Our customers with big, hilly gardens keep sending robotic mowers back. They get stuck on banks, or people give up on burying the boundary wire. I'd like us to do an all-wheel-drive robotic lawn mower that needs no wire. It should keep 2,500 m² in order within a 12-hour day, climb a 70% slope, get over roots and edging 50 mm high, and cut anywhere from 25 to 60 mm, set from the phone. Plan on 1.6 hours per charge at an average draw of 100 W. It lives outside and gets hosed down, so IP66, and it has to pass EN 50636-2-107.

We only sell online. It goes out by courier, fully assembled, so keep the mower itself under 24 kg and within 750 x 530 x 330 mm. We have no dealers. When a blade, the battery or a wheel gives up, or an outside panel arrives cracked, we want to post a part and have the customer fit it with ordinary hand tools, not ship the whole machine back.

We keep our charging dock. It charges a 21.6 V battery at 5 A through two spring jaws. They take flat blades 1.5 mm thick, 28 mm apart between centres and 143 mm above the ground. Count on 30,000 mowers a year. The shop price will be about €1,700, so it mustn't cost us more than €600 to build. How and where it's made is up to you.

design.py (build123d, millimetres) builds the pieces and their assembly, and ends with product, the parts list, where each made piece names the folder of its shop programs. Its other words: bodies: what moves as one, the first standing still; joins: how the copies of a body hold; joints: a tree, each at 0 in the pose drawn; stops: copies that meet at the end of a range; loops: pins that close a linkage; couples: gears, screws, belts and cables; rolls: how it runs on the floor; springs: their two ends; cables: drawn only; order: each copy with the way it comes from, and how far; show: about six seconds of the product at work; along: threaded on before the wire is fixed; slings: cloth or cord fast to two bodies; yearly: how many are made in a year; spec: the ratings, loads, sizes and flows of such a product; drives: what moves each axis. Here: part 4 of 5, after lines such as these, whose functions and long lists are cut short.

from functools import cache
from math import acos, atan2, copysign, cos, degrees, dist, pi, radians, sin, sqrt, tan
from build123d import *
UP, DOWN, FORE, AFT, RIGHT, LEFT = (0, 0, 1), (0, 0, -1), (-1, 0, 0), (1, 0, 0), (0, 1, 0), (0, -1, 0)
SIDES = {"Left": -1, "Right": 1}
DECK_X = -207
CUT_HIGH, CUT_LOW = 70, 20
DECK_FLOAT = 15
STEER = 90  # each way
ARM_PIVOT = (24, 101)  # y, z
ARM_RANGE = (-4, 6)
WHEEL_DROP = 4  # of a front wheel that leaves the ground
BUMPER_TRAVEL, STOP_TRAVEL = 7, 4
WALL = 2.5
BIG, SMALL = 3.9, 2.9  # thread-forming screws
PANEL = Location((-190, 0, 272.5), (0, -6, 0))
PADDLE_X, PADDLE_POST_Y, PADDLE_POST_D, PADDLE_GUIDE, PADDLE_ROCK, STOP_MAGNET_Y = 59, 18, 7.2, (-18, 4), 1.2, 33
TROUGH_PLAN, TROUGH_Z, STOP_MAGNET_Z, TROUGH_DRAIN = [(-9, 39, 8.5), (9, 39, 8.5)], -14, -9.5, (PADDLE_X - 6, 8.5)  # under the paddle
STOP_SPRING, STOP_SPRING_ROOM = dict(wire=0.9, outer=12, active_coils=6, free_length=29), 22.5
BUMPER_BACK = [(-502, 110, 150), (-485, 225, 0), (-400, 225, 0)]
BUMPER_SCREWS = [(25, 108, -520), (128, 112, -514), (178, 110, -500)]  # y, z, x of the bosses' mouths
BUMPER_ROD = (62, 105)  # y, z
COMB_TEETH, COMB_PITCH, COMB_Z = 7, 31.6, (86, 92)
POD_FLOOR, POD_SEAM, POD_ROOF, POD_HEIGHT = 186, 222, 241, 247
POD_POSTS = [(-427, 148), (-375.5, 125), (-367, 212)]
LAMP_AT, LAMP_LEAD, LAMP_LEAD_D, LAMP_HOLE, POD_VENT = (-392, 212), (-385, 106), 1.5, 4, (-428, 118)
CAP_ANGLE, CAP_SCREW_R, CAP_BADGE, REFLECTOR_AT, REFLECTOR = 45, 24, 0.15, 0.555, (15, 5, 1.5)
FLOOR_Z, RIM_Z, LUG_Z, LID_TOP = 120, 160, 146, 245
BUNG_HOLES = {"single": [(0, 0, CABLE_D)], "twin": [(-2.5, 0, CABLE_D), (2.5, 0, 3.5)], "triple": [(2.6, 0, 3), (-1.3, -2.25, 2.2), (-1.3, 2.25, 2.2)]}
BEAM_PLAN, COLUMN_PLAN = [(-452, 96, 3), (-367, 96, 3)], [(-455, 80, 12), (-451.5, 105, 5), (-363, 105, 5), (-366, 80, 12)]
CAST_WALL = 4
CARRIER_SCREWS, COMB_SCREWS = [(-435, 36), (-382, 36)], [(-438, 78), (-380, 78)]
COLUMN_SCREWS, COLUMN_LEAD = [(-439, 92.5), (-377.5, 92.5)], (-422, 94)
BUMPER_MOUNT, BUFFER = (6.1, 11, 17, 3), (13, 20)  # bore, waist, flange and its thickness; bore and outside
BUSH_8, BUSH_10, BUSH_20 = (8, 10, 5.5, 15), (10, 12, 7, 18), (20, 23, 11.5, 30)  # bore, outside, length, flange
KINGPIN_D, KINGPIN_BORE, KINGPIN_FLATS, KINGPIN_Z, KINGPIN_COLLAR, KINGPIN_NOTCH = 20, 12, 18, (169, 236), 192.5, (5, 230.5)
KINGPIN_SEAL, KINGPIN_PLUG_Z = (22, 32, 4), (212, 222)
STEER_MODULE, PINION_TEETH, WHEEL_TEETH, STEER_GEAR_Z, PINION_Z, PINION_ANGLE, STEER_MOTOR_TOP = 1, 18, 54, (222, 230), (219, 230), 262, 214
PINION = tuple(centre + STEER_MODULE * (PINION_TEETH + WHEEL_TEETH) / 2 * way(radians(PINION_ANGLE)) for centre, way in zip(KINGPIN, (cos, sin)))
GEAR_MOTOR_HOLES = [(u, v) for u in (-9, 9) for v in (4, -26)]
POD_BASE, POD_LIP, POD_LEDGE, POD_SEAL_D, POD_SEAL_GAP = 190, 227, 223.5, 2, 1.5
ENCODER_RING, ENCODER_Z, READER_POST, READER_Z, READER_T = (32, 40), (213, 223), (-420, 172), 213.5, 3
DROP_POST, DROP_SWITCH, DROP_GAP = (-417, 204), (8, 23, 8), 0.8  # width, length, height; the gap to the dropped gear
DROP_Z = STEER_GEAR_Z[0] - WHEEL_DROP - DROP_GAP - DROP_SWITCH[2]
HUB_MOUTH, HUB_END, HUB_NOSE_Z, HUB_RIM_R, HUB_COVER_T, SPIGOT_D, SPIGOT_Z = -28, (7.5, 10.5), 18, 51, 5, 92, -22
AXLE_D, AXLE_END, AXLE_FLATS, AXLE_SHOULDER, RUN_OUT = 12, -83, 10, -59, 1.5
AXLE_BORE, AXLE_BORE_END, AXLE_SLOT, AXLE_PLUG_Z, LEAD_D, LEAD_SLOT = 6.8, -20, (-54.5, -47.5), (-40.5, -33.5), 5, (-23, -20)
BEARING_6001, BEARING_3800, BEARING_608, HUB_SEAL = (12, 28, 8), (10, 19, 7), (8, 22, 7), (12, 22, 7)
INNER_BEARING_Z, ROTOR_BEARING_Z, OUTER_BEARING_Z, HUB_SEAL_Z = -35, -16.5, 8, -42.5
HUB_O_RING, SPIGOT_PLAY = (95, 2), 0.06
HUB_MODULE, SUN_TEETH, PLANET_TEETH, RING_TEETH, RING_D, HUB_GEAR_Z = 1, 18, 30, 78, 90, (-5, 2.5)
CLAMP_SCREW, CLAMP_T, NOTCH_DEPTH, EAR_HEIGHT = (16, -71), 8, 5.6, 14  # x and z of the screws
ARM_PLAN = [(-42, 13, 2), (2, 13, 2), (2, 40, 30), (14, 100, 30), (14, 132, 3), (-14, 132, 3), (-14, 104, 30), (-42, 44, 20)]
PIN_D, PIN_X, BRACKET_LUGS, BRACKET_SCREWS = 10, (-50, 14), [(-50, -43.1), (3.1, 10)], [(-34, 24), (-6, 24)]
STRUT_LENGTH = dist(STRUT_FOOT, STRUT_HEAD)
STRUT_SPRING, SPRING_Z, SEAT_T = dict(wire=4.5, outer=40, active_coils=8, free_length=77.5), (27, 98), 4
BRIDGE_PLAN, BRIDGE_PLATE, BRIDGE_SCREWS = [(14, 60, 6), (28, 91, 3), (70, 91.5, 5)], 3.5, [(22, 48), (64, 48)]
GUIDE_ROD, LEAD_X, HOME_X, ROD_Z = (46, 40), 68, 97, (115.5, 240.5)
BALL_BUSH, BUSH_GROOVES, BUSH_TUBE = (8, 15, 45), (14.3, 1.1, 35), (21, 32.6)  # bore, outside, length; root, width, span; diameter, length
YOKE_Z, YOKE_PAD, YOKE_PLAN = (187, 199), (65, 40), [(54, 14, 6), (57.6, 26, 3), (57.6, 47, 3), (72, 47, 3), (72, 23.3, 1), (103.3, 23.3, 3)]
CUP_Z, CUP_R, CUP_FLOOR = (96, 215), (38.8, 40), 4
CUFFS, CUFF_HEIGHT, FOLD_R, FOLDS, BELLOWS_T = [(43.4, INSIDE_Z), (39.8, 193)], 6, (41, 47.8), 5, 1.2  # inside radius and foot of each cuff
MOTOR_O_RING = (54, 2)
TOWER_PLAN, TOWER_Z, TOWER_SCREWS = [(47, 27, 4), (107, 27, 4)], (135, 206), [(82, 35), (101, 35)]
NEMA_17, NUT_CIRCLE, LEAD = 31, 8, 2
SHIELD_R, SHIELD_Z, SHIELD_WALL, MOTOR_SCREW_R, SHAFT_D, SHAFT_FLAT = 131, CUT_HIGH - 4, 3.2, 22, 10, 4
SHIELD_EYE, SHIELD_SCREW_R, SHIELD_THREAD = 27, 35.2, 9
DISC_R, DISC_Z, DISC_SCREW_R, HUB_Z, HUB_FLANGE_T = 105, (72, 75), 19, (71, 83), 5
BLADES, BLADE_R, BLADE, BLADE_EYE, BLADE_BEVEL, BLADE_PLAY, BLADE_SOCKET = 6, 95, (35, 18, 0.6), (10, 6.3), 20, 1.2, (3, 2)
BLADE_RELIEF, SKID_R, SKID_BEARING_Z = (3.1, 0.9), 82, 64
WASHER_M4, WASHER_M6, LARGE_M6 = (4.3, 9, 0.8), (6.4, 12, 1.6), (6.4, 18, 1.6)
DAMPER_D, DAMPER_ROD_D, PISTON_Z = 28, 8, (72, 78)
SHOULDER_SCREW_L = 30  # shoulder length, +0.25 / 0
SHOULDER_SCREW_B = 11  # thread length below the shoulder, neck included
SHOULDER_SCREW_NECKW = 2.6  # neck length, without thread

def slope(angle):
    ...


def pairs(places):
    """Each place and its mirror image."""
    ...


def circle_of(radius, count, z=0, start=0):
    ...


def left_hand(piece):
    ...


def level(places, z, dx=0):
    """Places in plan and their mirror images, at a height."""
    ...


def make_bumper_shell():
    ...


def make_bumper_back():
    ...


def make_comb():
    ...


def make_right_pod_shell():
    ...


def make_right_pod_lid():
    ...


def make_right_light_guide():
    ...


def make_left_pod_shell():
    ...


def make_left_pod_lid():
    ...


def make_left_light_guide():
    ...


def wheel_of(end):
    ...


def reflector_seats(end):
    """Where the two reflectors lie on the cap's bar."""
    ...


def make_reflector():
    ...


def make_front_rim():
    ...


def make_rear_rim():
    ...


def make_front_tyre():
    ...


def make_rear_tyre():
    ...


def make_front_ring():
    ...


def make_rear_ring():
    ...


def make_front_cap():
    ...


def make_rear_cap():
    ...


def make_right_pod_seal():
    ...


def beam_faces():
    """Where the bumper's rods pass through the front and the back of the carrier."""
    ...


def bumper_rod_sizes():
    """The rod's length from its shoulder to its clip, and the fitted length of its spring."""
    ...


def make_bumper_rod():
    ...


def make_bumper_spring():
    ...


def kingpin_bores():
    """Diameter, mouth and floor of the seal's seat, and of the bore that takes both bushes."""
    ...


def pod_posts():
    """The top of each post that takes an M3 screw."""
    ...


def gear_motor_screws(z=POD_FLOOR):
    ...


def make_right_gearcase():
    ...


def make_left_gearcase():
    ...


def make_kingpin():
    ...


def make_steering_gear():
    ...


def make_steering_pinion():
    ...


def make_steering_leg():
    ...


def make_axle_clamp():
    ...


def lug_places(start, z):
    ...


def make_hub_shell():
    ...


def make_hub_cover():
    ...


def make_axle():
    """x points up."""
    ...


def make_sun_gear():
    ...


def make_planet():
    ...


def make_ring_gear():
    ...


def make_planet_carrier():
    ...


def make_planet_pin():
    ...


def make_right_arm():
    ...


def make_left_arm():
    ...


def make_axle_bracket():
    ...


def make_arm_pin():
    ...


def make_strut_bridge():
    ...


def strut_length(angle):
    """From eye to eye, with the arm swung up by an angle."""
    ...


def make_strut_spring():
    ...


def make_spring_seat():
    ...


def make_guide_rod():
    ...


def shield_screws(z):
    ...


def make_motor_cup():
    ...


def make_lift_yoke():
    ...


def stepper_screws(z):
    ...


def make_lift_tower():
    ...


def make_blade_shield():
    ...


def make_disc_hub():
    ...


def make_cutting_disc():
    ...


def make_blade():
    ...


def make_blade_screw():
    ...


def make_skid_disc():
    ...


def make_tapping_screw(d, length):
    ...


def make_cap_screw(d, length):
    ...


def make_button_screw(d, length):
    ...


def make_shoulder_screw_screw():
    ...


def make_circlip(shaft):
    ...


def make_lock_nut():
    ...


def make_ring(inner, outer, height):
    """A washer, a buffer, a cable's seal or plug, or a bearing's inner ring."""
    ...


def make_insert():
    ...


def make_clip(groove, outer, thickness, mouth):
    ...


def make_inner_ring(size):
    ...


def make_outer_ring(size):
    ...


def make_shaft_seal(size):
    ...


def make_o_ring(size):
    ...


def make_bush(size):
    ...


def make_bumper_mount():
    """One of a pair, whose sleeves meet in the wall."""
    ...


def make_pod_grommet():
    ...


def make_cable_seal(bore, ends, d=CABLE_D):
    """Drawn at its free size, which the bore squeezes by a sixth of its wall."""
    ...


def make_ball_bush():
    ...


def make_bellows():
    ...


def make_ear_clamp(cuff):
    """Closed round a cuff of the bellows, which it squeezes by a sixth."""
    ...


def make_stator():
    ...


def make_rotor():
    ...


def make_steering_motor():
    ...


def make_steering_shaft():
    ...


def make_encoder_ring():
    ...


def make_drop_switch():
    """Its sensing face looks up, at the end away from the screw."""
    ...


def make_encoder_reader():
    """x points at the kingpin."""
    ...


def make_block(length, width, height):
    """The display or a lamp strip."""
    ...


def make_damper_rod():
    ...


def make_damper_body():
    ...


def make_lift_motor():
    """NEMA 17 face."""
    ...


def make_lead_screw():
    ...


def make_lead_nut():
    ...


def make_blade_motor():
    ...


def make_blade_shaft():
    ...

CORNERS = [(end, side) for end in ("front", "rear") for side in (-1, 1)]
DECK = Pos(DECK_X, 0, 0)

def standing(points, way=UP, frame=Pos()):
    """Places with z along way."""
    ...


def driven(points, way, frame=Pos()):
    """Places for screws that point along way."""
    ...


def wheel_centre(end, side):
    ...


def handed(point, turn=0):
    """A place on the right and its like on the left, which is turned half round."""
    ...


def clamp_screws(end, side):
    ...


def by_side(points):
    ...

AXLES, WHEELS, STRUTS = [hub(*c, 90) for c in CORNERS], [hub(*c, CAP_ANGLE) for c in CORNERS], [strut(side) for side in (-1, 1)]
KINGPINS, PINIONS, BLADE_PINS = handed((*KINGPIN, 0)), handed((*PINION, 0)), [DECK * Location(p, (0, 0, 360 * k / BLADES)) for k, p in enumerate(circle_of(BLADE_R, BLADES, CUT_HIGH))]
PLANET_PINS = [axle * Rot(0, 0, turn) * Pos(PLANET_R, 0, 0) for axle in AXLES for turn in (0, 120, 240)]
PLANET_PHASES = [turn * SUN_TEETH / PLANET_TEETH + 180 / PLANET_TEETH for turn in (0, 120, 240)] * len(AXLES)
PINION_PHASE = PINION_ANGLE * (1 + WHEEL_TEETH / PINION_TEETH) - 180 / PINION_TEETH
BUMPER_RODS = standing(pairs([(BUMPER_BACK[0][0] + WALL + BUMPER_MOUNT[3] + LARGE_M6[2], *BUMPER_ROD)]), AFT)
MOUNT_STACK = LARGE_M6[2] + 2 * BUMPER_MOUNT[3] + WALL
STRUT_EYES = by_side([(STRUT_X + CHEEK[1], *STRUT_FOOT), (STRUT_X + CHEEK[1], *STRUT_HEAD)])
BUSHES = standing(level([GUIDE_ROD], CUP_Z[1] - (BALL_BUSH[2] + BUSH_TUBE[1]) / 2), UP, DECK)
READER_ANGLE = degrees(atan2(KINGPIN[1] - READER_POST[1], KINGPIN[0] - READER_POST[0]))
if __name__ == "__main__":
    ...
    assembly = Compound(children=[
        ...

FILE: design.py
        *[place * make_tapping_screw(BIG, 13) for place in driven(level(CARRIER_SCREWS, FLOOR_Z - CAST_WALL), UP)],  # Carrier screw
        make_comb(),  # Comb-1
        *[place * make_tapping_screw(BIG, 13) for place in driven(level(COMB_SCREWS, COMB_Z[0]), UP)],  # Comb screw
        *[place * make_bush(BUSH_8) for x, way in zip(beam_faces(), (FORE, AFT)) for place in standing(pairs([(x, *BUMPER_ROD)]), way)],  # Bumper bush
        make_bumper_shell(),  # Bumper shell-1
        make_bumper_back(),  # Bumper back-1
        *[place * make_tapping_screw(BIG, 13) for place in driven(pairs([(x + WALL, y, z) for y, z, x in BUMPER_SCREWS]), FORE)],  # Bumper screw
        *[place * make_bumper_rod() for place in BUMPER_RODS],  # Bumper rod
        *[place * Pos(0, 0, -z - LARGE_M6[2]) * make_ring(*LARGE_M6) for z in (0, MOUNT_STACK) for place in BUMPER_RODS],  # Bumper washer
        *[place * make_bumper_mount() for x, way in ((BUMPER_BACK[0][0] + WALL, AFT), (BUMPER_BACK[0][0], FORE)) for place in standing(pairs([(x, *BUMPER_ROD)]), way)],  # Bumper mount
        *[place * make_ring(*BUFFER, bumper_rod_sizes()[1] - BUMPER_TRAVEL) for place in BUMPER_RODS],  # Bumper buffer
        *[place * Location((0, 0, -MOUNT_STACK - LARGE_M6[2]), (180, 0, 0)) * make_lock_nut() for place in BUMPER_RODS],  # Bumper nut
        *[place * make_bumper_spring() for place in BUMPER_RODS],  # Bumper spring
        *[Plane.YZ.offset(beam_faces()[1] + 1).location * Location((side * BUMPER_ROD[0], BUMPER_ROD[1], 0), (0, 0, 90)) * make_clip(6, 12, 0.7, 5.2) for side in (-1, 1)],  # Bumper clip
        # Steering
        make_left_gearcase(),  # Left gearcase-1
        make_right_gearcase(),  # Right gearcase-1
        *[place * make_cap_screw(5, 16) for place in driven(by_side([(*at, POD_BASE) for at in COLUMN_SCREWS]), DOWN)],  # Pod bolt
        *[place * make_pod_grommet() for place in standing(level([COLUMN_LEAD], POD_BASE))],  # Pod grommet
        left_hand(make_right_pod_seal()),  # Left pod seal-1
        make_right_pod_seal(),  # Right pod seal-1
        *[place * make_cable_seal(LAMP_HOLE, (0, WALL), LAMP_LEAD_D) for place in standing(level([LAMP_LEAD], POD_ROOF - WALL))],  # Lamp cable seal
        make_left_pod_shell(),  # Left pod shell-1
        make_right_pod_shell(),  # Right pod shell-1
        *[place * make_cap_screw(3, 8) for place in driven(by_side([(*at, POD_ROOF) for at in POD_POSTS]), DOWN)],  # Pod screw
        make_left_pod_lid(),  # Left pod lid-1
        make_right_pod_lid(),  # Right pod lid-1
        make_left_light_guide(),  # Left light guide-1
        make_right_light_guide(),  # Right light guide-1
        *[place * make_block(36, 4, 1.6) for place in handed((*LAMP_AT, POD_ROOF))],  # Lamp strip
        *[place * make_steering_leg() for place in KINGPINS],  # Steering leg
        *[place * make_kingpin() for place in KINGPINS],  # Kingpin
        *[place * Location((0, 0, POD_FLOOR + KINGPIN_SEAL[2]), (180, 0, 0)) * make_shaft_seal(KINGPIN_SEAL) for place in KINGPINS],  # Kingpin seal
        *[seat * make_bush(BUSH_20) for place in KINGPINS for z, way in zip(kingpin_bores()[1][1:], (DOWN, UP)) for seat in standing([(0, 0, z)], way, place)],  # Kingpin bush
        *[place * make_steering_gear() for place in KINGPINS],  # Steering gear
        *[place * make_encoder_ring() for place in KINGPINS],  # Encoder ring
        *[place * Pos(0, 0, STEER_GEAR_Z[1]) * make_circlip(KINGPIN_D) for place in KINGPINS],  # Kingpin circlip
        *[place * Pos(0, 0, KINGPIN_PLUG_Z[0]) * make_cable_seal(KINGPIN_BORE, KINGPIN_PLUG_Z) for place in KINGPINS],  # Kingpin cable seal
        *[Location((READER_POST[0], side * READER_POST[1], READER_Z), (0, 0, side * READER_ANGLE)) * make_encoder_reader() for side in (-1, 1)],  # Encoder reader
        *[place * make_cap_screw(3, 8) for place in driven(level([READER_POST], READER_Z + READER_T), DOWN)],  # Reader screw
        *[place * make_drop_switch() for place in handed((*DROP_POST, DROP_Z))],  # Drop switch
        *[place * make_cap_screw(3, 10) for place in driven(level([DROP_POST], DROP_Z + DROP_SWITCH[2] / 2), DOWN)],  # Drop switch screw
        *[place * make_steering_motor() for place in PINIONS],  # Steering motor
        *[place * make_cap_screw(3, 8) for place in driven(by_side(gear_motor_screws()), UP)],  # Steering motor screw
        *[place * make_steering_shaft() for place in handed((*PINION, 0), PINION_PHASE)],  # Steering shaft
        *[place * make_steering_pinion() for place in handed((*PINION, 0), PINION_PHASE)],  # Steering pinion
        # Rear suspension
        make_axle_bracket(),  # Axle bracket-1
        *[place * make_tapping_screw(BIG, 13) for place in driven(level(BRACKET_SCREWS, FLOOR_Z - 4), UP)],  # Bracket screw
        make_left_arm(),  # Left arm-1
        make_right_arm(),  # Right arm-1
        *[place * make_bush(BUSH_10) for side in (-1, 1) for x, way in ((ARM_PLAN[0][0], FORE), (ARM_PLAN[1][0], AFT)) for place in standing([(x, side * ARM_PIVOT[0], ARM_PIVOT[1])], way)],  # Arm bush
        *[place * make_arm_pin() for place in standing(pairs([(PIN_X[0], *ARM_PIVOT)]), AFT)],  # Arm pin
        *[Plane.YZ.offset(BRACKET_LUGS[1][1]).location * Location((side * ARM_PIVOT[0], ARM_PIVOT[1], 0), (0, 0, 90)) * make_clip(8, 16, 1, 6.9) for side in (-1, 1)],  # Arm clip
        make_strut_bridge(),  # Strut bridge-1
        *[place * make_tapping_screw(BIG, 13) for place in driven(level(BRIDGE_SCREWS, LID_TOP + BRIDGE_PLATE), DOWN)],  # Bridge screw
        *[place * make_damper_rod() for place in STRUTS],  # Damper rod
        *[place * make_damper_body() for place in STRUTS],  # Damper body
        *[place * Pos(0, 0, SPRING_Z[0]) * make_strut_spring() for place in STRUTS],  # Strut spring
        *[place * Rot(0, 0, 180) * make_spring_seat() for place in STRUTS],  # Spring seat
        *[place * Pos(0, 0, -SHOULDER_SCREW_L) * make_shoulder_screw_screw() for place in driven(STRUT_EYES, FORE)],  # Strut bolt
        *[place * Pos(0, 0, SHOULDER_SCREW_L) * make_ring(*WASHER_M6) for place in standing(STRUT_EYES, FORE)],  # Strut washer
        *[place * Pos(0, 0, SHOULDER_SCREW_L + WASHER_M6[2]) * make_lock_nut() for place in standing(STRUT_EYES, FORE)],  # Strut nut
        # Hub motors and wheels
        *[place * make_axle() for place in AXLES],  # Axle
        *[place * Pos(0, 0, AXLE_PLUG_Z[0]) * make_cable_seal(AXLE_BORE, AXLE_PLUG_Z) for place in AXLES],  # Axle cable seal
        *[Location((x, y + side * CLAMP_SCREW[1], z - AXLE_D / 2), (0, 0, 90 * (1 - side))) * make_axle_clamp() for end, side in CORNERS for x, y, z in [wheel_centre(end, side)]],  # Axle clamp
        *[place * make_button_screw(5, 20) for end, side in CORNERS for place in driven(clamp_screws(end, side), UP)],  # Clamp screw
        *[place * make_stator() for place in AXLES],  # Stator
        *[place * make_rotor() for place in AXLES],  # Rotor
        *[place * make_sun_gear() for place in AXLES],  # Sun gear
        *[place * Pos(0, 0, ROTOR_BEARING_Z) * make_inner_ring(BEARING_3800) for place in AXLES],  # Rotor bearing inner
        *[place * Pos(0, 0, ROTOR_BEARING_Z) * make_outer_ring(BEARING_3800) for place in AXLES],  # Rotor bearing outer
        *[place * make_planet_carrier() for place in AXLES],  # Planet carrier
        *[place * make_planet_pin() for place in PLANET_PINS],  # Planet pin
        *[place * Rot(0, 0, phase) * make_planet() for place, phase in zip(PLANET_PINS, PLANET_PHASES)],  # Planet

        *[place * make_ring_gear() for place in AXLES],  # Ring gear
        *[place * make_hub_shell() for place in WHEELS],  # Hub shell
        *[place * make_hub_cover() for place in WHEELS],  # Hub cover
        *[place * Pos(0, 0, HUB_MOUTH - 0.75) * make_o_ring(HUB_O_RING) for place in WHEELS],  # Hub O-ring
        *[place * Pos(0, 0, HUB_SEAL_Z) * make_shaft_seal(HUB_SEAL) for place in WHEELS],  # Hub seal
        *[place * Pos(0, 0, INNER_BEARING_Z) * make_inner_ring(BEARING_6001) for place in AXLES],  # Cover bearing inner
        *[place * Pos(0, 0, INNER_BEARING_Z) * make_outer_ring(BEARING_6001) for place in WHEELS],  # Cover bearing outer
        *[place * Pos(0, 0, OUTER_BEARING_Z) * make_inner_ring(BEARING_608) for place in AXLES],  # Shell bearing inner
        *[place * Pos(0, 0, OUTER_BEARING_Z) * make_outer_ring(BEARING_608) for place in WHEELS],  # Shell bearing outer
        *[place * make_cap_screw(4, 12) for wheel in WHEELS for place in driven(lug_places(45, HUB_MOUTH - HUB_COVER_T), UP, wheel)],  # Hub screw
        *[place * make_tapping_screw(BIG, 16) for wheel in WHEELS for place in driven(lug_places(0, HUB_MOUTH), UP, wheel)],  # Rim screw
        *[place * make_front_rim() for place in WHEELS[:2]],  # Front rim
        *[place * make_rear_rim() for place in WHEELS[2:]],  # Rear rim
        *[place * make_front_tyre() for place in WHEELS[:2]],  # Front tyre
        *[place * make_rear_tyre() for place in WHEELS[2:]],  # Rear tyre
        *[place * make_front_ring() for place in WHEELS[:2]],  # Front ring
        *[place * make_rear_ring() for place in WHEELS[2:]],  # Rear ring
        *[place * make_front_cap() for place in WHEELS[:2]],  # Front cap
        *[place * make_rear_cap() for place in WHEELS[2:]],  # Rear cap
        *[wheel * seat * make_reflector() for wheel, (end, _) in zip(WHEELS, CORNERS) for seat in reflector_seats(end)],  # Reflector
        *[place * make_tapping_screw(SMALL, 9.5) for wheel, (end, _) in zip(WHEELS, CORNERS) for place in driven(circle_of(CAP_SCREW_R, 2, wheel_of(end)["dish"] - WALL), UP, wheel)],  # Cap screw
        # Cutting deck
        *[place * make_guide_rod() for place in standing(level([GUIDE_ROD], 0), UP, DECK)],  # Guide rod
        *[place * make_ball_bush() for place in BUSHES],  # Ball bush
        *[place * Location((0, 0, (BALL_BUSH[2] - 1 + end * (BUSH_GROOVES[2] - BUSH_GROOVES[1])) / 2), (0, 0, turn)) * make_circlip(BALL_BUSH[1]) for place, turn in zip(BUSHES, (0, 180)) for end in (-1, 1)],  # Bush circlip
        DECK * make_bellows(),  # Bellows-1
        DECK * Pos(0, 0, CUFFS[0][1] + 0.5) * make_ear_clamp(CUFFS[0][0]),  # Lower ear clamp-1
        DECK * Pos(0, 0, CUFFS[1][1] + 0.5) * make_ear_clamp(CUFFS[1][0]),  # Upper ear clamp-1
        DECK * make_lift_tower(),  # Lift tower-1
        *[place * make_tapping_screw(BIG, 13) for place in driven(level(TOWER_SCREWS, TOWER_Z[0] + 3), DOWN, DECK)],  # Tower screw
        DECK * make_lift_motor(),  # Lift motor-1
        *[place * make_cap_screw(3, 6) for place in driven(stepper_screws(TOWER_Z[1] - 3), UP, DECK)],  # Lift motor screw
        DECK * Pos(LEAD_X, 0, TOWER_Z[1] + 17.9 - 95) * make_lead_screw(),  # Lead screw-1
        DECK * Pos(LEAD_X, 0, YOKE_Z[1]) * make_lead_nut(),  # Lead nut-1
        *[place * make_cap_screw(3, 16) for place in driven(level([(LEAD_X, NUT_CIRCLE)], YOKE_Z[0]), UP, DECK)],  # Nut screw
        DECK * make_lift_yoke(),  # Lift yoke-1
        DECK * make_motor_cup(),  # Motor cup-1
        DECK * Pos(0, 0, CUP_Z[0] + CUP_FLOOR - 0.75) * make_o_ring(MOTOR_O_RING),  # Motor O-ring-1
        DECK * make_blade_motor(),  # Blade motor-1
        DECK * make_blade_shield(),  # Blade shield-1
        *[place * make_button_screw(4, 12) for place in driven(circle_of(MOTOR_SCREW_R, 4, CUP_Z[0], 45), UP, DECK)],  # Blade motor screw
        *[place * make_cap_screw(3, 10) for place in driven(shield_screws(CUP_Z[0] - SHIELD_WALL), UP, DECK)],  # Shield screw
        DECK * make_blade_shaft(),  # Blade shaft-1
        DECK * make_disc_hub(),  # Disc hub-1
        DECK * make_cutting_disc(),  # Cutting disc-1
        *[place * make_button_screw(4, 8) for place in driven(circle_of(DISC_SCREW_R, 3, DISC_Z[0]), UP, DECK)],  # Disc screw
        *[place * Location((0, 0, BLADE_PLAY), (180, 0, 0)) * make_insert() for place in BLADE_PINS],  # Blade insert
        *[place * make_blade() for place in BLADE_PINS],  # Blade
        *[place * make_blade_screw() for place in BLADE_PINS],  # Blade screw
        DECK * make_skid_disc(),  # Skid disc-1
        DECK * Pos(0, 0, SKID_BEARING_Z) * make_inner_ring(BEARING_608),  # Skid bearing inner-1
        DECK * Pos(0, 0, SKID_BEARING_Z) * make_outer_ring(BEARING_608),  # Skid bearing outer-1
        DECK * Pos(0, 0, SKID_BEARING_Z - 1) * make_ring(4.3, 12, 1),  # Shaft washer-1
        DECK * Location((0, 0, SKID_BEARING_Z - 1), (180, 0, 0)) * make_button_screw(4, 16),  # Shaft screw-1
    ])


# ======== The product


def copies(name, first=1, last=None):
    return [f"{name}-{k}" for k in range(first, (last or first) + 1)]


def share(name, k, count=1):
    """The copies that belong to side or wheel k, which has count of them."""
    return copies(name, k * count + 1, (k + 1) * count)


def one(name, k=0):
    return f"{name}-{k + 1}"


def wheel_part(name, k):
    return f"{CORNERS[k][0].title()} {name}-{k % 2 + 1}"


def spot(place, x=0, y=0, z=0):
    return list((place * Pos(x, y, z)).position)


def heading(place, way=UP):
    return list(Vector(spot(place, *way)) - place.position)


def made(material, finish, *names, **more):
    return {name: {"folder": name.lower().replace(" ", "_"), "material": material, "finish": finish, **more} for name in names}


def sold(what, *names, **more):
    return {name: {"bought": what, **more} for name in names}


def rings(what, grams, *names):
    return {f"{name} bearing {ring}": {"bought": what, "material": "steel", "grams": mass} for name in names for ring, mass in zip(("inner", "outer"), grams)}


def both_hands(*names):
    return [f"{side} {name}" for name in names for side in SIDES]


def tapped(d, pitch, mouths, depth, way=UP, male=False):
    return [{"male": male, "d": d, "pitch": pitch, "from": list(mouth), "to": list(Vector(mouth) + Vector(way) * depth)} for mouth in mouths]


def flipped(points):
    return [(x, -y, z) for x, y, z in points]


DARK, GREY, BLACK, GLOSS, RED = "#3b3c3f plastic", "#77787d plastic", "#1e1e20 plastic", "#0b0b0c plastic", "#c22f3b plastic"
DARK_PAINT, BLACK_PAINT, ZINC_FLAKE = "#343538 paint", "#1e1e20 paint", "black zinc flake paint"
A380, SINTERED, EPDM = "aluminium A380", "sintered steel", {"material": "rubber EPDM", "finish": "black rubber"}
COLUMN_MOUTHS = level(COLUMN_SCREWS, POD_FLOOR)
HUB_KIT = "frameless outer-rotor brushless motor kit 80 x 14, 24 V 60 W, 1.5 N m rated, with Hall sensors"
WORM_MOTOR = "sealed worm gear motor 46 x 32, 24 V 10 W, 60 rpm, 1.1 N m"
LIFT_MOTOR = "lead screw stepper motor 17 x 34, Tr8 x 2, 77 long, 120 N"
BLADE_MOTOR = "sealed brushless motor 63 x 62, 24 V 150 W, 3000 rpm, with Hall sensors"
DAMPER = "oil damper 28 x 130 with eyes and spring collar"
ENCODER = "potted absolute magnetic ring encoder 40 x 32 x 10, 5 V"

pieces = {
    **made("ASA", DARK, "Top cover", "Rear overhang", "Nose cover", "Chin", *both_hands("pod shell", "pod lid")),
    **made("ASA", GREY, "Shoulder band", "Front ring", "Rear ring", *both_hands("flank")),
    **made("ASA", BLACK, "Rear panel", "Front cap", "Rear cap", *both_hands("side frame")),
    **made("ASA", RED, "Stop paddle"),
    **made("PC", RED, "Tail trim", "Reflector"),
    **made("PC", GLOSS, "Camera bezel", "Control panel", "Side window", "Display window"),  # the two windows are smoked
    **made("PC", "#f2f4f7 plastic", *both_hands("light guide")),
    **made("PC", "clear", "Camera window"),
    **made("PC-ABS", "#28282a plastic", "Bumper shell", "Bumper back", *both_hands("side guard")),
    **made("PP", BLACK, "Comb"),
    **made("PA6-GF30", BLACK, "Tub", "Lid", "Front rim", "Rear rim", "Spring seat", "Battery hatch", "Lift tower", "Lift yoke", "Blade shield", "Cutting disc", "Skid disc"),
    **made("acetal (POM)", "white plastic", "Planet"),
    **made("TPE", "#222224 rubber", "Front tyre", "Rear tyre"),
    **made("TPU", "#2c2c2e rubber", "Keypad"),
    **made("foam", "black rubber", "Hatch gasket", "Battery pad"),  # closed-cell, self-adhesive
    **made(A380, DARK_PAINT, "Front carrier", threads=tapped(5, 0.8, COLUMN_MOUTHS, 14, DOWN)),
    **made(A380, DARK_PAINT, "Left gearcase", threads=tapped(3, 0.5, flipped(pod_posts()), 8, DOWN)),
    **made(A380, DARK_PAINT, "Right gearcase", threads=tapped(3, 0.5, pod_posts(), 8, DOWN)),
    **made(A380, DARK_PAINT, "Steering leg"),
    **made(A380, BLACK_PAINT, "Strut bridge", "Left arm", "Right arm", "Axle bracket", "Axle clamp", "Hub shell", "Hub cover"),
    **made(A380, BLACK_PAINT, "Motor cup", threads=tapped(3, 0.5, shield_screws(CUP_Z[0]), SHIELD_THREAD)),
    **made(SINTERED, "steel", "Sun gear", "Ring gear", "Planet carrier", "Steering gear", "Steering pinion", "Disc hub"),
    **made("stainless steel 303", "stainless steel", "Kingpin", "Bumper rod"),
    **made("hardened shaft steel", "steel", "Guide rod"),
    **made("stainless steel 420", "stainless steel", "Axle"),
    **made("bolt steel 23MnB4", "steel", "Planet pin", set=True),
    **made("stainless steel 304", "stainless steel", "Arm pin", "Rain electrode", "Blade screw", "Bumper spring", "Stop spring"),
    **made("stainless steel 420", "stainless steel", "Blade"),
    **made("galvanised steel DX51D", "zinc steel", "Battery bracket"),
    **made("phosphor bronze", "nickel", "Charging contact"),
    **made("spring steel", "#f5a21b paint", "Strut spring"),
    **made("FR4", "green", "Main board", "Drive board", "Display board"),
    **sold("TAPPING 3.9x13", "Band screw", "Rear panel screw", "Bumper screw", finish=ZINC_FLAKE),
    **sold("TAPPING 3.9x13", "Battery screw", "Tail screw", "Guard screw", "Frame screw", "Carrier screw", "Comb screw", "Bracket screw", "Bridge screw", "Tower screw", finish=ZINC_FLAKE),
    **sold("TAPPING 3.9x16", "Lid screw", "Rim screw", "Hatch screw", finish=ZINC_FLAKE),
    **sold("TAPPING 2.9x8", "Side camera screw", "Panel screw"),
    **sold("TAPPING 2.9x9.5", "Board screw", "Antenna screw", "Top screw", "Flank screw", "Camera screw", "Chin screw", "Paddle screw", "Cap screw"),
    # All machine screws carry a locking patch.
    **sold("ISO4762 M3x16", "Nut screw"),
    **sold("ISO4762 M3x6", "Lift motor screw"),
    **sold("ISO4762 M3x8", "Pod screw", "Reader screw", "Steering motor screw"),
    **sold("ISO4762 M3x10", "Drop switch screw", "Shield screw"),
    **sold("ISO4762 M4x12", "Hub screw", finish=ZINC_FLAKE),
    **sold("ISO4762 M5x16", "Pod bolt"),
    **sold("ISO7380 M4x8", "Disc screw"),
    **sold("ISO7380 M4x12", "Blade motor screw"),
    **sold("ISO7380 M4x16", "Shaft screw"),
    **sold("ISO7380 M5x20", "Clamp screw", finish=ZINC_FLAKE),
    **sold("ISO7040 M6", "Bumper nut", "Strut nut", finish=ZINC_FLAKE),
    **sold("ISO7089 M4", "Paddle washer"),
    **sold("large washer DIN 9021 M6, 6.4 x 18 x 1.6", "Bumper washer", material="stainless steel", grams=2.8),
    **sold("flanged rubber mount 17 x 3, for an 11 hole, with a bonded steel sleeve for M6", "Bumper mount", **EPDM, grams=1.6),
    **sold("polyurethane buffer tube 13 x 20, 90 Shore A, cut to length", "Bumper buffer", material="TPU", finish="black rubber", grams=8),
    **sold("ISO7089 M6", "Strut washer", finish=ZINC_FLAKE),
    **sold("large washer DIN 9021 M4, 4.3 x 12 x 1", "Shaft washer", material="stainless steel", grams=0.8),
    **sold("shoulder screw 8 x 30, M6, ISO 7379, 12.9", "Strut bolt", material="steel", finish=ZINC_FLAKE, grams=19, threads=tapped(6, 1, [(0, 0, -SHOULDER_SCREW_NECKW)], SHOULDER_SCREW_B - SHOULDER_SCREW_NECKW, DOWN, True)),
    **sold("DIN6799 6", "Bumper clip"),
    **sold("DIN6799 8", "Arm clip"),
    **sold("shaft circlip DIN 471 20 x 1.2, groove 19 x 1.3", "Kingpin circlip", material="spring steel", finish="blackened steel", grams=1.3),
    **sold("shaft circlip DIN 471 15 x 1, groove 14.3 x 1.1", "Bush circlip", material="spring steel", finish="blackened steel", grams=0.7),
    **sold("linear ball bush 8 x 15 x 45, long, 431 N", "Ball bush", material="bearing steel", finish="steel", grams=31),
    **sold("INSERT M4x6", "Blade insert"),
    **sold("MAGNET 6x3", "Magnet", "Stop magnet"),
    **sold("neodymium magnet 6 x 6, nickel-plated", "Bumper magnet", material="steel", finish="nickel", grams=1.3),
    **sold("flanged plain bush 20 x 23 x 11.5, flange 30, steel-backed, PTFE-lined", "Kingpin bush", material="bronze", finish="zinc steel", grams=11),
    **rings("ball bearing 6001-2RS, 12 x 28 x 8", (7, 15), "Cover"),
    **rings("ball bearing 608-2RS, 8 x 22 x 7", (4, 8), "Shell", "Skid"),
    **rings("double-row ball bearing 3800-2RS, 10 x 19 x 7", (2.5, 5.5), "Rotor"),
    **sold("flanged plain bush 8 x 10 x 5.5, flange 15, plastic", "Bumper bush", material="filled pa6 with solid lubricant", finish=DARK, grams=0.4),
    **sold("flanged plain bush 10 x 12 x 7, flange 18, plastic", "Arm bush", material="filled pa6 with solid lubricant", finish=DARK, grams=0.6),
    **sold("rotary shaft seal 12 x 22 x 7, type A, nbr", "Hub seal", material="rubber", finish="black rubber", grams=4.1),
    **sold("wiper seal 22 x 32 x 4, for turning and sliding shafts, nbr", "Kingpin seal", material="rubber", finish="black rubber", grams=4),
    **sold("ORING 95x2", "Hub O-ring"),
    **sold("ORING 54x2", "Motor O-ring"),
    **sold("EPDM sealing cord 4, joined to a ring", "Lid seal", **EPDM, grams=22),
    **sold("EPDM sealing cord 2, joined to a ring", *both_hands("pod seal"), **EPDM, grams=1.5),
    **{f"{kind.title()} bung": {"bought": f"push-in cable bung for a 12 mm hole in a 4 mm wall, for cables of {' + '.join(str(d) for _, _, d in leads)}", **EPDM, "grams": 1} for kind, leads in BUNG_HOLES.items()},
    **sold("single-cable seal 4 x 7.4 x 7, for a 6.8 bore", "Axle cable seal", **EPDM, grams=0.3),
    **sold("single-cable seal 4 x 13.6 x 10, for a 12 bore", "Kingpin cable seal", **EPDM, grams=1.5),
    **sold("single-cable seal 1.5 x 4.5 x 2.5, for a 4 bore", "Lamp cable seal", **EPDM, grams=0.1),
    **sold("sealed keyed in-line plug and socket 9 x 24, IP67, 3 poles of 10 A and 5 of 1 A, moulded on the cable", "Motor plug", finish="black plastic", grams=5),
    **sold("sealed keyed in-line plug and socket 6 x 18, IP67, coaxial, moulded on the cable", "Camera plug", finish="black plastic", grams=2),
    **sold("round rubber bellows, cuffs 87 and 80, 98 over the folds, 22 to 90 long", "Bellows", **EPDM, grams=30),
    **sold("stepless ear clamp 89, band 5 x 0.5", "Lower ear clamp", material="stainless steel", grams=6),
    **sold("stepless ear clamp 82, band 5 x 0.5", "Upper ear clamp", material="stainless steel", grams=5.5),
    **sold("push-in cable bung for a 10 mm hole in a 4 mm wall, for cables of 4 + 3.5", "Pod grommet", **EPDM, grams=0.4),
    **sold("membrane vent 10 x 4", "Vent", finish="white plastic", grams=0.3),
    **sold("waterproof loudspeaker 36 x 5.5, 8 ohm, 0.5 W", "Sounder", finish="black plastic", grams=8),
    **sold("sealed programmable Hall switch 6 x 15, 5 V, 5 to 50 mT, with lead", "Hall switch", finish="black plastic", grams=3),
    **sold("sealed inductive proximity switch 8 x 23 x 8, 5 V, 2.5 mm, normally closed, with lead", "Drop switch", finish="black plastic", grams=4),
    **sold("LED display module 56 x 26, 3.3 V, I2C", "Display", finish=GLOSS, grams=9),
    **sold("potted side-emitting white LED strip 36 x 4, 5 V 0.3 W", "Lamp strip", finish="white plastic", grams=1),
    **sold("lithium-ion battery pack 21.6 V 7.5 Ah, 18 cells of 20 A, 45 A peak, in a plastic case, with protection board, thermistor and socket", "Battery", finish="#2a4a7a plastic", grams=1200),
    **sold("vision computer module with RTK receiver, radios and heat sink, 5 V 8 W", "Computer", finish="aluminium", grams=190),
    **sold("dual-band GNSS patch antenna 44 x 44 on ground plane", "Antenna", finish="#c9b99a plastic", grams=75),
    **sold("sealed stereo camera module, 63 base, 5 V 1.5 W, with two keyed sockets", "Stereo camera", finish="#15181f plastic", grams=45),
    **sold("sealed wide-angle camera module, 5 V 0.5 W", "Side camera", finish="#15181f plastic", grams=12),
    **sold(HUB_KIT, "Stator", material="steel", finish="copper", grams=300),
    **sold(HUB_KIT, "Rotor", material="steel", finish="zinc steel", grams=185),
    **sold(WORM_MOTOR, "Steering motor", finish="zinc steel", grams=175, threads=tapped(3, 0.5, [(u, v, POD_BASE) for u, v in GEAR_MOTOR_HOLES], 6)),
    **sold(WORM_MOTOR, "Steering shaft", material="steel", grams=5),
    **sold(ENCODER, "Encoder ring", finish="#3a3430 plastic", grams=16),
    **sold(ENCODER, "Encoder reader", finish="green plastic", grams=2),
    **sold(LIFT_MOTOR, "Lift motor", finish="blackened steel", grams=214, threads=tapped(3, 0.5, stepper_screws(TOWER_Z[1]), 4.5)),
    **sold(LIFT_MOTOR, "Lead screw", material="stainless steel", grams=30),
    **sold(LIFT_MOTOR, "Lead nut", material="brass", finish="brass", grams=14, threads=tapped(3, 0.5, circle_of(NUT_CIRCLE, 4), 3.5)),
    **sold(BLADE_MOTOR, "Blade motor", finish="aluminium", grams=760, threads=tapped(4, 0.7, circle_of(MOTOR_SCREW_R, 4, CUP_Z[0] + CUP_FLOOR, 45), 11)),
    **sold(BLADE_MOTOR, "Blade shaft", material="steel", grams=55, threads=tapped(4, 0.7, [(0, 0, SKID_BEARING_Z + 0.5)], 17.5)),
    **sold(DAMPER, "Damper body", finish="#232325 paint", grams=130),
    **sold(DAMPER, "Damper rod", finish="#232325 paint", grams=55),
}

bodies = {
    "frame": ["Tub-1"],
    "bumper": ["Bumper shell-1", "Bumper back-1", *copies("Bumper screw", 1, 6), *copies("Bumper washer", 1, 4), *copies("Bumper mount", 1, 4),
               *(one(f"Bumper {name}", k) for name in ("rod", "nut", "clip", "magnet", "buffer") for k in (0, 1))],
    "paddle": ["Stop paddle-1", *copies("Stop magnet", 1, 2), *copies("Paddle washer", 1, 2), *copies("Paddle screw", 1, 2)],
    "lead screw": ["Lead screw-1"],
    "yoke": ["Lift yoke-1", "Lead nut-1", *copies("Nut screw", 1, 2), "Magnet-3"],
    "deck": ["Motor cup-1", "Motor O-ring-1", "Blade motor-1", "Blade shield-1", *copies("Blade motor screw", 1, 4), *copies("Shield screw", 1, 4), *copies("Ball bush", 1, 2), *copies("Bush circlip", 1, 4), "Upper ear clamp-1"],
    "disc": ["Blade shaft-1", "Disc hub-1", "Cutting disc-1", *copies("Disc screw", 1, 3), *copies("Blade insert", 1, BLADES), *copies("Blade screw", 1, BLADES), "Skid bearing inner-1", "Shaft washer-1", "Shaft screw-1"],
    "skid": ["Skid disc-1", "Skid bearing outer-1"],
    **{f"blade {k + 1}": [one("Blade", k)] for k in range(BLADES)},
}


def joint(name, on, at, axis, span=None, kind="hinge", moves=None, **more):
    return {"name": name, "type": kind, "on": on, "moves": moves or name, "at": list(at), "axis": list(axis), **({"range": list(span)} if span else {}), **more}


DECK_AXIS, LIFT = (DECK_X, 0, CUT_HIGH), CUT_LOW - CUT_HIGH
joints = [
    joint("bumper", "frame", (BEAM_PLAN[0][0], 0, BUMPER_ROD[1]), AFT, (0, BUMPER_TRAVEL), "slide"),
    joint("stop", "frame", spot(PANEL, PADDLE_X), heading(PANEL, DOWN), (0, STOP_TRAVEL), "slide", "paddle"),
    joint("lift", "frame", (DECK_X + GUIDE_ROD[0], 0, YOKE_Z[1]), UP, (LIFT, 0), "slide", "yoke"),
    joint("lead screw", "frame", (DECK_X + LEAD_X, 0, TOWER_Z[1]), UP),
    joint("float", "yoke", (DECK_X + GUIDE_ROD[0], 0, YOKE_Z[1]), UP, (0, DECK_FLOAT), "slide", "deck", holds_by="load"),
    joint("disc", "deck", DECK_AXIS, UP),
    joint("skid", "disc", DECK_AXIS, UP),
    *(joint(f"blade {k + 1}", "disc", spot(pin), UP) for k, pin in enumerate(BLADE_PINS)),
]
stops = [
    {"joint": "bumper", "at": 0, "between": ["Bumper clip-1", "Bumper bush-3"]},
    {"joint": "bumper", "at": BUMPER_TRAVEL, "between": ["Bumper buffer-1", "Bumper bush-1"]},
    {"joint": "stop", "at": 0, "between": ["Paddle washer-1", "Control panel-1"]},
    {"joint": "stop", "at": STOP_TRAVEL, "between": ["Stop paddle-1", "Control panel-1"]},
    {"joint": "lift", "at": 0, "between": ["Lift yoke-1", "Lift tower-1"]},
    {"joint": "lift", "at": LIFT, "between": ["Lift yoke-1", "Tub-1"]},
    {"joint": "float", "at": 0, "between": ["Motor cup-1", "Lift yoke-1"]},
    {"joint": "float", "at": DECK_FLOAT, "between": ["Motor cup-1", "Lid-1"]},
]
couples = [{"follows": "lead screw", "drive": "lift", "ratio": -360 / LEAD, "between": ["Lead screw-1", "Lead nut-1"], "unit": True}]
drives = [
    {"joint": "lift", "by": ["Lift motor-1", "Lead screw-1"], "rated": 100, "peak": 120, "speed": 5},
    {"joint": "disc", "by": ["Blade motor-1", "Blade shaft-1"], "rated": 0.45, "peak": 1, "speed": 16800},
]
springs = [
    {"copy": "Stop spring-1", "from": ["frame", spot(PANEL, PADDLE_X, 0, TROUGH_Z)], "to": ["paddle", spot(PANEL, PADDLE_X, 0, TROUGH_Z + STOP_SPRING_ROOM)]},
    *({"copy": one("Bumper spring", k), "from": ["bumper", spot(rod)], "to": ["frame", spot(rod, z=bumper_rod_sizes()[1])]} for k, rod in enumerate(BUMPER_RODS)),
]
loops = []
joins = [
    *([name, host, "glue"] for name, host in (
        ("Tail trim-1", "Rear overhang-1"), ("Camera bezel-1", "Nose cover-1"), ("Camera window-1", "Camera bezel-1"),
        ("Control panel-1", "Top cover-1"), ("Display window-1", "Control panel-1"), ("Sounder-1", "Tub-1"), ("Vent-1", "Tub-1"),
        ("Magnet-3", "Lift yoke-1"), ("Hall switch-3", "Lift tower-1"), ("Keypad-1", "Control panel-1"), ("Guide rod-1", "Tub-1"), ("Skid bearing outer-1", "Skid disc-1"),
        ("Hatch gasket-1", "Battery hatch-1"), ("Battery pad-1", "Battery hatch-1"), ("Battery pad-2", "Battery bracket-1"))),
    *([name, host, "press"] for name, host in (
        *((insert, "Cutting disc-1") for insert in copies("Blade insert", 1, BLADES)), *((bush, "Front carrier-1") for bush in copies("Bumper bush", 1, 4)))),
    *([bung, "Tub-1", "snap"] for bung in (*copies("Single bung", 1, 2), *copies("Twin bung", 1, 2), *copies("Triple bung", 2, 3))),
    ["Triple bung-1", "Lid-1", "snap"],
    *(["Bellows-1", name, "clamp"] for name in ("Lower ear clamp-1", "Tub-1", "Upper ear clamp-1", "Motor cup-1")),
    ["Display-1", "Display board-1", "solder"],
]

for k, (Side, side) in enumerate(SIDES.items()):
    hand, arm, case = Side.lower(), f"{Side} arm-1", f"{Side} gearcase-1"
    bodies[f"{hand} leg"] = [*(one(name, k) for name in ("Steering leg", "Kingpin", "Steering gear", "Encoder ring", "Kingpin circlip", "Kingpin cable seal"))]
    bodies[f"{hand} pinion"] = [one("Steering shaft", k), one("Steering pinion", k)]
    bodies[f"{hand} arm"] = [arm, one("Magnet", k), *share("Arm bush", k, 2), *(one(f"Strut {name}", 2 * k) for name in ("bolt", "washer", "nut"))]
    bodies[f"{hand} strut"] = [one("Damper rod", k), one("Spring seat", k)]
    bodies[f"{hand} damper"] = [one("Damper body", k)]
    stroke = sorted(strut_length(angle) - STRUT_LENGTH for angle in ARM_RANGE)
    joints += [
        {**joint(f"{hand} steering", "frame", spot(KINGPINS[k], z=POD_FLOOR), UP, kind="turn-slide", moves=f"{hand} leg", lifted=True), "range": {"turn": [-STEER, STEER], "slide": [-WHEEL_DROP, 0]}},
        joint(f"{hand} pinion", "frame", spot(PINIONS[k], z=PINION_Z[0]), UP),
        joint(f"{hand} arm", "frame", (0, side * ARM_PIVOT[0], ARM_PIVOT[1]), (side, 0, 0), ARM_RANGE, lifted=True),  # the arm follows the ground, and the mower stays on its wheels
        joint(f"{hand} strut", f"{hand} arm", spot(STRUTS[k]), AFT),
        joint(f"{hand} damper", f"{hand} strut", spot(STRUTS[k], z=PISTON_Z[0]), heading(STRUTS[k]), stroke, "slide"),
    ]
    loops.append({"between": [f"{hand} damper", "frame"], "at": spot(STRUTS[k], z=STRUT_LENGTH), "axis": list(AFT)})
    stops += [{"joint": f"{hand} arm", "at": angle, "between": [one("Damper rod", k), one("Damper body", k)]} for angle in ARM_RANGE]
    stops += [{"joint": f"{hand} steering.slide", "at": 0, "between": [one("Kingpin", k), one("Kingpin bush", 2 * k)]},
              {"joint": f"{hand} steering.slide", "at": -WHEEL_DROP, "between": [one("Steering gear", k), one("Kingpin bush", 2 * k + 1)]}]
    springs.append({"copy": one("Strut spring", k), "from": [f"{hand} strut", spot(STRUTS[k], z=SPRING_Z[0])], "to": [f"{hand} damper", spot(STRUTS[k], z=SPRING_Z[1])]})
    couples.append({"follows": f"{hand} pinion", "drive": f"{hand} steering.turn", "ratio": -WHEEL_TEETH / PINION_TEETH, "between": [one("Steering pinion", k), one("Steering gear", k)]})
    drives.append({"joint": f"{hand} steering.turn", "by": [one("Steering motor", k), one("Steering shaft", k)], "rated": 3, "peak": 6, "speed": 120})
    joins += [[name, host, "press"] for name, host in (
        (one("Kingpin", k), one("Steering leg", k)), (one("Kingpin seal", k), case), (one("Kingpin cable seal", k), one("Kingpin", k)), (one("Lamp cable seal", k), f"{Side} pod shell-1"),
        (f"{Side} pod seal-1", case),  # it is stretched round the lip
        *((bush, case) for bush in share("Kingpin bush", k, 2)), *((bush, arm) for bush in share("Arm bush", k, 2)))]
    joins += [[name, host, "glue"] for name, host in (
        (one("Hall switch", k), "Tub-1"), (one("Hall switch", k + 3), "Chin-1"), (one("Bumper magnet", k), "Bumper back-1"), (one("Rain electrode", k), "Control panel-1"),
        (one("Magnet", k), arm), (one("Side window", k), f"{Side} flank-1"), (one("Steering pinion", k), one("Steering shaft", k)), (one("Charging contact", k), "Chin-1"),
        (one("Stop magnet", k), "Stop paddle-1"), (one("Encoder ring", k), one("Steering gear", k)), (one("Vent", k + 1), case), (one("Bumper buffer", k), one("Bumper washer", k)))]
    joins += [[name, f"{Side} pod shell-1", "glue"] for name in (f"{Side} pod lid-1", f"{Side} light guide-1", one("Lamp strip", k))]  # tape: the lid peels off to bare the pod's screws
    joins += [[clip, one("Ball bush", k), "snap"] for clip in share("Bush circlip", k, 2)]
    joins.append([one("Pod grommet", k), case, "snap"])
    joins += [[one(name, k), one(host, k), "snap"] for name, host in (("Spring seat", "Damper rod"), ("Arm clip", "Arm pin"), ("Bumper clip", "Bumper rod"), ("Kingpin circlip", "Kingpin"))]

WHEEL_NAMES = [f"{end} {'left' if side < 0 else 'right'} wheel" for end, side in CORNERS]
for k, ((end, side), wheel) in enumerate(zip(CORNERS, WHEEL_NAMES)):
    carrier, rotor = f"{wheel.split()[1]} {'leg' if end == 'front' else 'arm'}", wheel.replace("wheel", "rotor")
    bodies[carrier] += [*(one(name, k) for name in ("Axle", "Axle cable seal", "Axle clamp", "Motor plug", "Stator", "Planet carrier", "Rotor bearing inner", "Cover bearing inner", "Shell bearing inner")),
                        *share("Clamp screw", k, 2), *share("Planet pin", k, 3)]
    bodies[wheel] = [*(one(name, k) for name in ("Hub shell", "Hub cover", "Hub O-ring", "Hub seal", "Ring gear", "Cover bearing outer", "Shell bearing outer")),
                     *(wheel_part(name, k) for name in ("rim", "tyre", "ring", "cap")), *share("Hub screw", k, 4), *share("Rim screw", k, 4), *share("Reflector", k, 2), *share("Cap screw", k, 2)]
    bodies[rotor] = [one(name, k) for name in ("Rotor", "Sun gear", "Rotor bearing outer")]
    joints += [joint(name, carrier, wheel_centre(end, side), LEFT) for name in (wheel, rotor)]
    for n in range(3 * k, 3 * k + 3):
        bodies[f"planet {n + 1}"] = [one("Planet", n)]
        joints.append(joint(f"planet {n + 1}", carrier, spot(PLANET_PINS[n]), LEFT))
        couples.append({"follows": f"planet {n + 1}", "drive": wheel, "ratio": RING_TEETH / PLANET_TEETH, "between": [one("Planet", n), one("Ring gear", k)]})
        joins.append([one("Planet pin", n), one("Planet carrier", k), "stake"])
    couples.append({"follows": rotor, "drive": f"planet {3 * k + 1}", "ratio": -PLANET_TEETH / SUN_TEETH, "between": [one("Sun gear", k), one("Planet", 3 * k)]})
    drives.append({"joint": wheel, "by": [one("Stator", k), one("Rotor", k)], "rated": 6, "peak": 12, "speed": 450})
    joins += [[one(name, k), one(host, k), "press"] for name, host in (
        ("Stator", "Axle"), ("Axle cable seal", "Axle"), ("Rotor", "Sun gear"), ("Rotor bearing inner", "Axle"), ("Rotor bearing outer", "Sun gear"), ("Ring gear", "Hub shell"), ("Hub seal", "Hub cover"),
        ("Cover bearing inner", "Axle"), ("Cover bearing outer", "Hub cover"), ("Shell bearing outer", "Hub shell"))]
    joins += [[wheel_part("tyre", k), wheel_part("rim", k), "overmould"], *([reflector, wheel_part("cap", k), "glue"] for reflector in share("Reflector", k, 2))]


# ---- Order of assembly


def put(names, way=None, travel=40, **more):
    return {"put": [names] if isinstance(names, str) else list(names), **({"from": list(way), "travel": travel} if way else {}), **more}


def group(name, *steps):
    return {"group": name, "steps": list(steps)}


def bearing(name, k=0):
    return [one(f"{name} bearing inner", k), one(f"{name} bearing outer", k)]


def wheel_steps(k):
    """One hub motor with its wheel, built aside."""
    out, inward, name = (0, CORNERS[k][1], 0), (0, -CORNERS[k][1], 0), WHEEL_NAMES[k]
    return [
        group(f"{name} sun", put(one("Sun gear", k)), put(one("Rotor", k), out), put(bearing("Rotor", k), inward)),
        group(f"{name} planets", put(one("Planet carrier", k)), put(share("Planet", k, 3), inward), put(share("Planet pin", k, 3), inward)),
        group(f"{name} cover", put(one("Hub cover", k)), put(one("Hub seal", k), out), put(bearing("Cover", k), out), put(one("Hub O-ring", k), out)),
        group(f"{name} shell", put(one("Hub shell", k)), put(bearing("Shell", k), inward, 60), put(one("Ring gear", k), inward)),
        group(f"{name} rim", put(wheel_part("rim", k)), put(wheel_part("tyre", k), in_place="poured"),  # injected round the rim in its mould
              put(wheel_part("ring", k), out), put(wheel_part("cap", k), out), put(share("Reflector", k, 2), out, 10), put(share("Cap screw", k, 2), inward, 60)),
        group(name, put(one("Axle", k)), put(one("Stator", k), out, 50), put(one("Axle cable seal", k), inward, 60), put(f"@{name} sun", out, 50), put(f"@{name} planets", out), put(f"@{name} cover", inward, 80),
              put(f"@{name} shell", out, 70), put(share("Hub screw", k, 4), inward, 20), put(f"@{name} rim", out, 70), put(share("Rim screw", k, 4), inward, 30)),
    ]


def pod_steps(k, Side):
    return [
        group(f"{Side} leg", put(one("Steering leg", k)), put(one("Kingpin", k), UP), put(one("Kingpin cable seal", k), UP, 60)),
        group(f"{Side} gear", put(one("Steering gear", k)), put(one("Encoder ring", k), DOWN, 20)),
        group(f"{Side} pod", put(f"{Side} gearcase-1"), put([one("Pod grommet", k), one("Vent", k + 1)], UP, 50), put(one("Kingpin bush", 2 * k), DOWN), put(one("Kingpin seal", k), DOWN),
              put(one("Kingpin bush", 2 * k + 1), UP), put([one("Steering motor", k), one("Steering shaft", k)], UP, 60), put(share("Steering motor screw", k, 4), DOWN, 20), put(one("Steering pinion", k), UP),
              put([one("Encoder reader", k), one("Drop switch", k)], UP), put([one("Reader screw", k), one("Drop switch screw", k)], UP),
              put(f"@{Side} leg", DOWN, 70), put(f"@{Side} gear", UP), put(one("Kingpin circlip", k), UP), put(f"{Side} pod seal-1", UP, 20)),
    ]


def pod_cover_steps(k, Side):
    return [put(f"@{Side} pod", UP, 130), put(share("Pod bolt", k, 2), UP, 60), put(f"{Side} pod shell-1", UP, 70), put(share("Pod screw", k, 3), UP, 20), put([one("Lamp strip", k), one("Lamp cable seal", k)], UP, 10),
            put(f"{Side} light guide-1", UP, 10), put(f"{Side} pod lid-1", UP, 10)]


def arm_steps(k, Side):
    return [
        group(f"{Side} arm", put(f"{Side} arm-1"), put(one("Arm bush", 2 * k), FORE, 15), put(one("Arm bush", 2 * k + 1), AFT, 15), put(one("Magnet", k), UP, 10)),
        put(f"@{Side} arm", DOWN, 50), put(one("Arm pin", k), FORE, 70), put(one("Arm clip", k), DOWN, 20),
    ]


def strut_steps(k, Side):
    along = heading(STRUTS[k], DOWN)
    return [
        group(f"{Side} strut", put([one("Damper body", k), one("Damper rod", k)]), put(one("Strut spring", k), along, 120), put(one("Spring seat", k), AFT)),
        put(f"@{Side} strut", (0, SIDES[Side], 0), 60), put(one("Strut bolt", 2 * k + 1), AFT), put(one("Strut washer", 2 * k + 1), FORE, 12), put(one("Strut nut", 2 * k + 1), FORE, 12),
    ]


def side_steps(k, Side):
    out, inward = (0, SIDES[Side], 0), (0, -SIDES[Side], 0)
    return [
        group(f"{Side} flank", put(f"{Side} flank-1"), put(one("Side window", k), out, 20), put(one("Side camera", k), inward), put(share("Side camera screw", k, 2), inward, 20)),
        group(f"{Side} side", put(f"{Side} side frame-1"), put(f"@{Side} flank", out, 130), put(share("Flank screw", k, 3), inward, 20), put(f"{Side} side guard-1", out), put(share("Guard screw", k, 2), inward)),
        put(f"@{Side} side", (0.13, SIDES[Side], 0), 150),
    ]


PANEL_UP, PANEL_DOWN = heading(PANEL), heading(PANEL, DOWN)
order = [
    put("Tub-1"), put([*copies("Single bung", 1, 2), *copies("Twin bung", 1, 2)], UP, 10), put(copies("Triple bung", 2, 3), FORE, 10),
    put(["Sounder-1", "Vent-1", *copies("Hall switch", 1, 2), *copies("Guide rod", 1, 2)], UP, 50),
    group("bellows", put("Bellows-1"), put("Lower ear clamp-1", DOWN, 10), put("Upper ear clamp-1", UP, 10)), put("@bellows", UP, 50),
    group("yoke", put("Lift yoke-1"), put("Magnet-3", UP, 10)),
    group("lift", put("Lift tower-1"), put("Hall switch-3", UP), put(["Lift motor-1", "Lead screw-1", "Lead nut-1"], UP, 90), put(copies("Lift motor screw", 1, 4), DOWN, 10),
          put("@yoke", DOWN, 80), put(copies("Nut screw", 1, 2), DOWN, 20)),
    put("@lift", UP, 130), put(copies("Tower screw", 1, 4), UP),
    group("cup", put("Motor cup-1"), put(copies("Ball bush", 1, 2), UP, 50), put(["Bush circlip-1", "Bush circlip-3"], DOWN, 10), put(["Bush circlip-2", "Bush circlip-4"], UP, 10)),
    put("@cup", UP, 150), put("Motor O-ring-1", UP, 130), put(["Blade motor-1", "Blade shaft-1"], UP, 170), put(copies("Blade motor screw", 1, 4), DOWN, 20),
    put(["Main board-1", "Drive board-1", "Computer-1"], UP, 90), group("bracket", put("Battery bracket-1"), put("Battery pad-2", DOWN, 10)), put("@bracket", UP, 70),

    put([*copies("Board screw", 1, 12), *copies("Battery screw", 1, 2)], UP),
    group("carrier", put("Front carrier-1"), put(copies("Bumper bush", 1, 2), FORE, 10), put(copies("Bumper bush", 3, 4), AFT, 10)),
    put("@carrier", DOWN, 110), put(copies("Carrier screw", 1, 4), DOWN),
    put("Axle bracket-1", DOWN), put(copies("Bracket screw", 1, 4), DOWN, 20),
    *(step for k, Side in enumerate(SIDES) for step in pod_steps(k, Side) + pod_cover_steps(k, Side) + arm_steps(k, Side)),
    group("chin", put("Chin-1"), put(copies("Charging contact", 1, 2), FORE), put(copies("Hall switch", 4, 5), AFT)),
    put("@chin", FORE, 50), put(copies("Chin screw", 1, 2), FORE),
    # Every lead is now threaded and plugged in, with the tub still open. Wheels, cameras and control panel are plugged later, outside it.
    put("Lid seal-1", UP, 10),
    group("lid", put("Lid-1"), put("Triple bung-1", UP, 10), put("Antenna-1", DOWN, 90), put(copies("Antenna screw", 1, 2), DOWN, 20)),
    put("@lid", UP, 100),
    group("nose", put("Nose cover-1"), put("Camera bezel-1", FORE, 10), put("Camera window-1", FORE, 10), put("Stereo camera-1", AFT, 60), put(copies("Camera screw", 1, 2), AFT, 20)),
    put(["Lid screw-1", *copies("Lid screw", 4, 21)], UP, 20), put("@nose", FORE, 80), put(copies("Lid screw", 2, 3), UP, 80),
    put("Strut bridge-1", UP, 60), put(copies("Bridge screw", 1, 4), UP, 20),
    *(step for k, Side in enumerate(SIDES) for step in strut_steps(k, Side) + side_steps(k, Side)),
    put(copies("Camera plug", 1, 2), UP, 20),
    put(copies("Frame screw", 1, 4), DOWN, 20), put(copies("Frame screw", 5, 8), UP, 20),
    group("panel", put("Control panel-1"), put(["Display window-1", *copies("Rain electrode", 1, 2), "Stop spring-1"], PANEL_UP, 20), put("Keypad-1", PANEL_DOWN, 20),
          group("paddle", put("Stop paddle-1"), put(copies("Stop magnet", 1, 2), PANEL_DOWN, 20)), put("@paddle", PANEL_UP), put(copies("Paddle washer", 1, 2), PANEL_DOWN, 10), put(copies("Paddle screw", 1, 2), PANEL_DOWN, 20),
          group("display", put("Display board-1"), put("Display-1", PANEL_UP, 10)), put("@display", PANEL_DOWN, 20), put(copies("Panel screw", 1, 4), PANEL_DOWN, 20)),
    group("top", put("Rear overhang-1"), put("Tail trim-1", UP, 20), put("Shoulder band-1", UP), put("Top cover-1", UP, 60), put([*copies("Band screw", 1, 4), *copies("Tail screw", 1, 4)], DOWN, 20),
          put("@panel", PANEL_UP)),
    put("Rear panel-1", AFT, 60), put(copies("Rear panel screw", 1, 4), AFT, 30),
    put("@top", (0.2, 0, 1), 150), put(copies("Top screw", 1, 4), DOWN, 12),
    group("bumper", put("Bumper back-1"), put([*copies("Bumper mount", 1, 2), *copies("Bumper magnet", 1, 2)], AFT, 10), put(copies("Bumper mount", 3, 4), FORE, 10),
          put(copies("Bumper washer", 1, 2), AFT, 10), put(copies("Bumper rod", 1, 2), AFT, 30), put(copies("Bumper washer", 3, 4), FORE, 20), put(copies("Bumper nut", 1, 2), FORE, 20),
          put("Bumper shell-1", FORE, 60), put(copies("Bumper screw", 1, 6), AFT), put(copies("Bumper buffer", 1, 2), AFT, 140), put(copies("Bumper spring", 1, 2), AFT, 140)),
    put("@bumper", FORE, 140), put(copies("Bumper clip", 1, 2), DOWN, 20),
    put("Comb-1", DOWN), put(copies("Comb screw", 1, 4), DOWN, 20),
    *(step for k, name in enumerate(WHEEL_NAMES) for step in (*wheel_steps(k), put(f"@{name}", DOWN, 60), put(one("Axle clamp", k), DOWN, 20), put(share("Clamp screw", k, 2), DOWN, 20))),
    put("Motor plug-1", path=[[0, -8, 0], [-50, 0, 0]]), put("Motor plug-2", path=[[0, 8, 0], [-50, 0, 0]]), put(copies("Motor plug", 3, 4), DOWN, 20),
    put(["Strut bolt-1", "Strut bolt-3"], AFT), put(["Strut washer-1", "Strut washer-3"], FORE, 12), put(["Strut nut-1", "Strut nut-3"], FORE, 12),
    put("Blade shield-1", DOWN, 50), put(copies("Shield screw", 1, 4), DOWN, 20),
    group("disc", put("Cutting disc-1"), put(copies("Blade insert", 1, BLADES), DOWN, 10), put("Disc hub-1", UP, 20), put(copies("Disc screw", 1, 3), DOWN, 20),
          put(copies("Blade", 1, BLADES), DOWN, 10), put(copies("Blade screw", 1, BLADES), DOWN, 20)),
    put("@disc", DOWN), group("skid", put("Skid disc-1"), put(bearing("Skid"), UP, 20)), put("@skid", DOWN, 20), put("Shaft washer-1", DOWN, 10), put("Shaft screw-1", DOWN, 20),
    group("hatch", put("Battery hatch-1"), put(["Hatch gasket-1", "Battery pad-1"], UP, 20)),
    put("Battery-1", DOWN, 170), put("@hatch", DOWN), put(copies("Hatch screw", 1, 4), DOWN),
]


# ---- Cables


def way(body, d, *corners):
    """A run on one body: straight from corner to corner, and round each at a little over three diameters."""
    points = [Vector(corner) for corner in corners]
    runs = [(b - a).normalized() for a, b in zip(points, points[1:])]
    passes = [(points[0], runs[0])]
    for point, before, after in zip(points[1:], runs, runs[1:]):
        reach = 3.2 * d * slope(before.get_angle(after) / 2)
        passes += [(point - before * reach, before), (point + after * reach, after)]
    return [[body, [round(v, 2) for v in point], [round(v, 3) for v in run]] for point, run in [*passes, (points[-1], runs[-1])]]


def cable(d, *runs, finish="black rubber"):
    """runs: a body and its corners, each; the cable hangs free between two runs."""
    return {"d": d, "finish": finish, "through": [point for body, corners in runs for point in way(body, d, *corners)]}
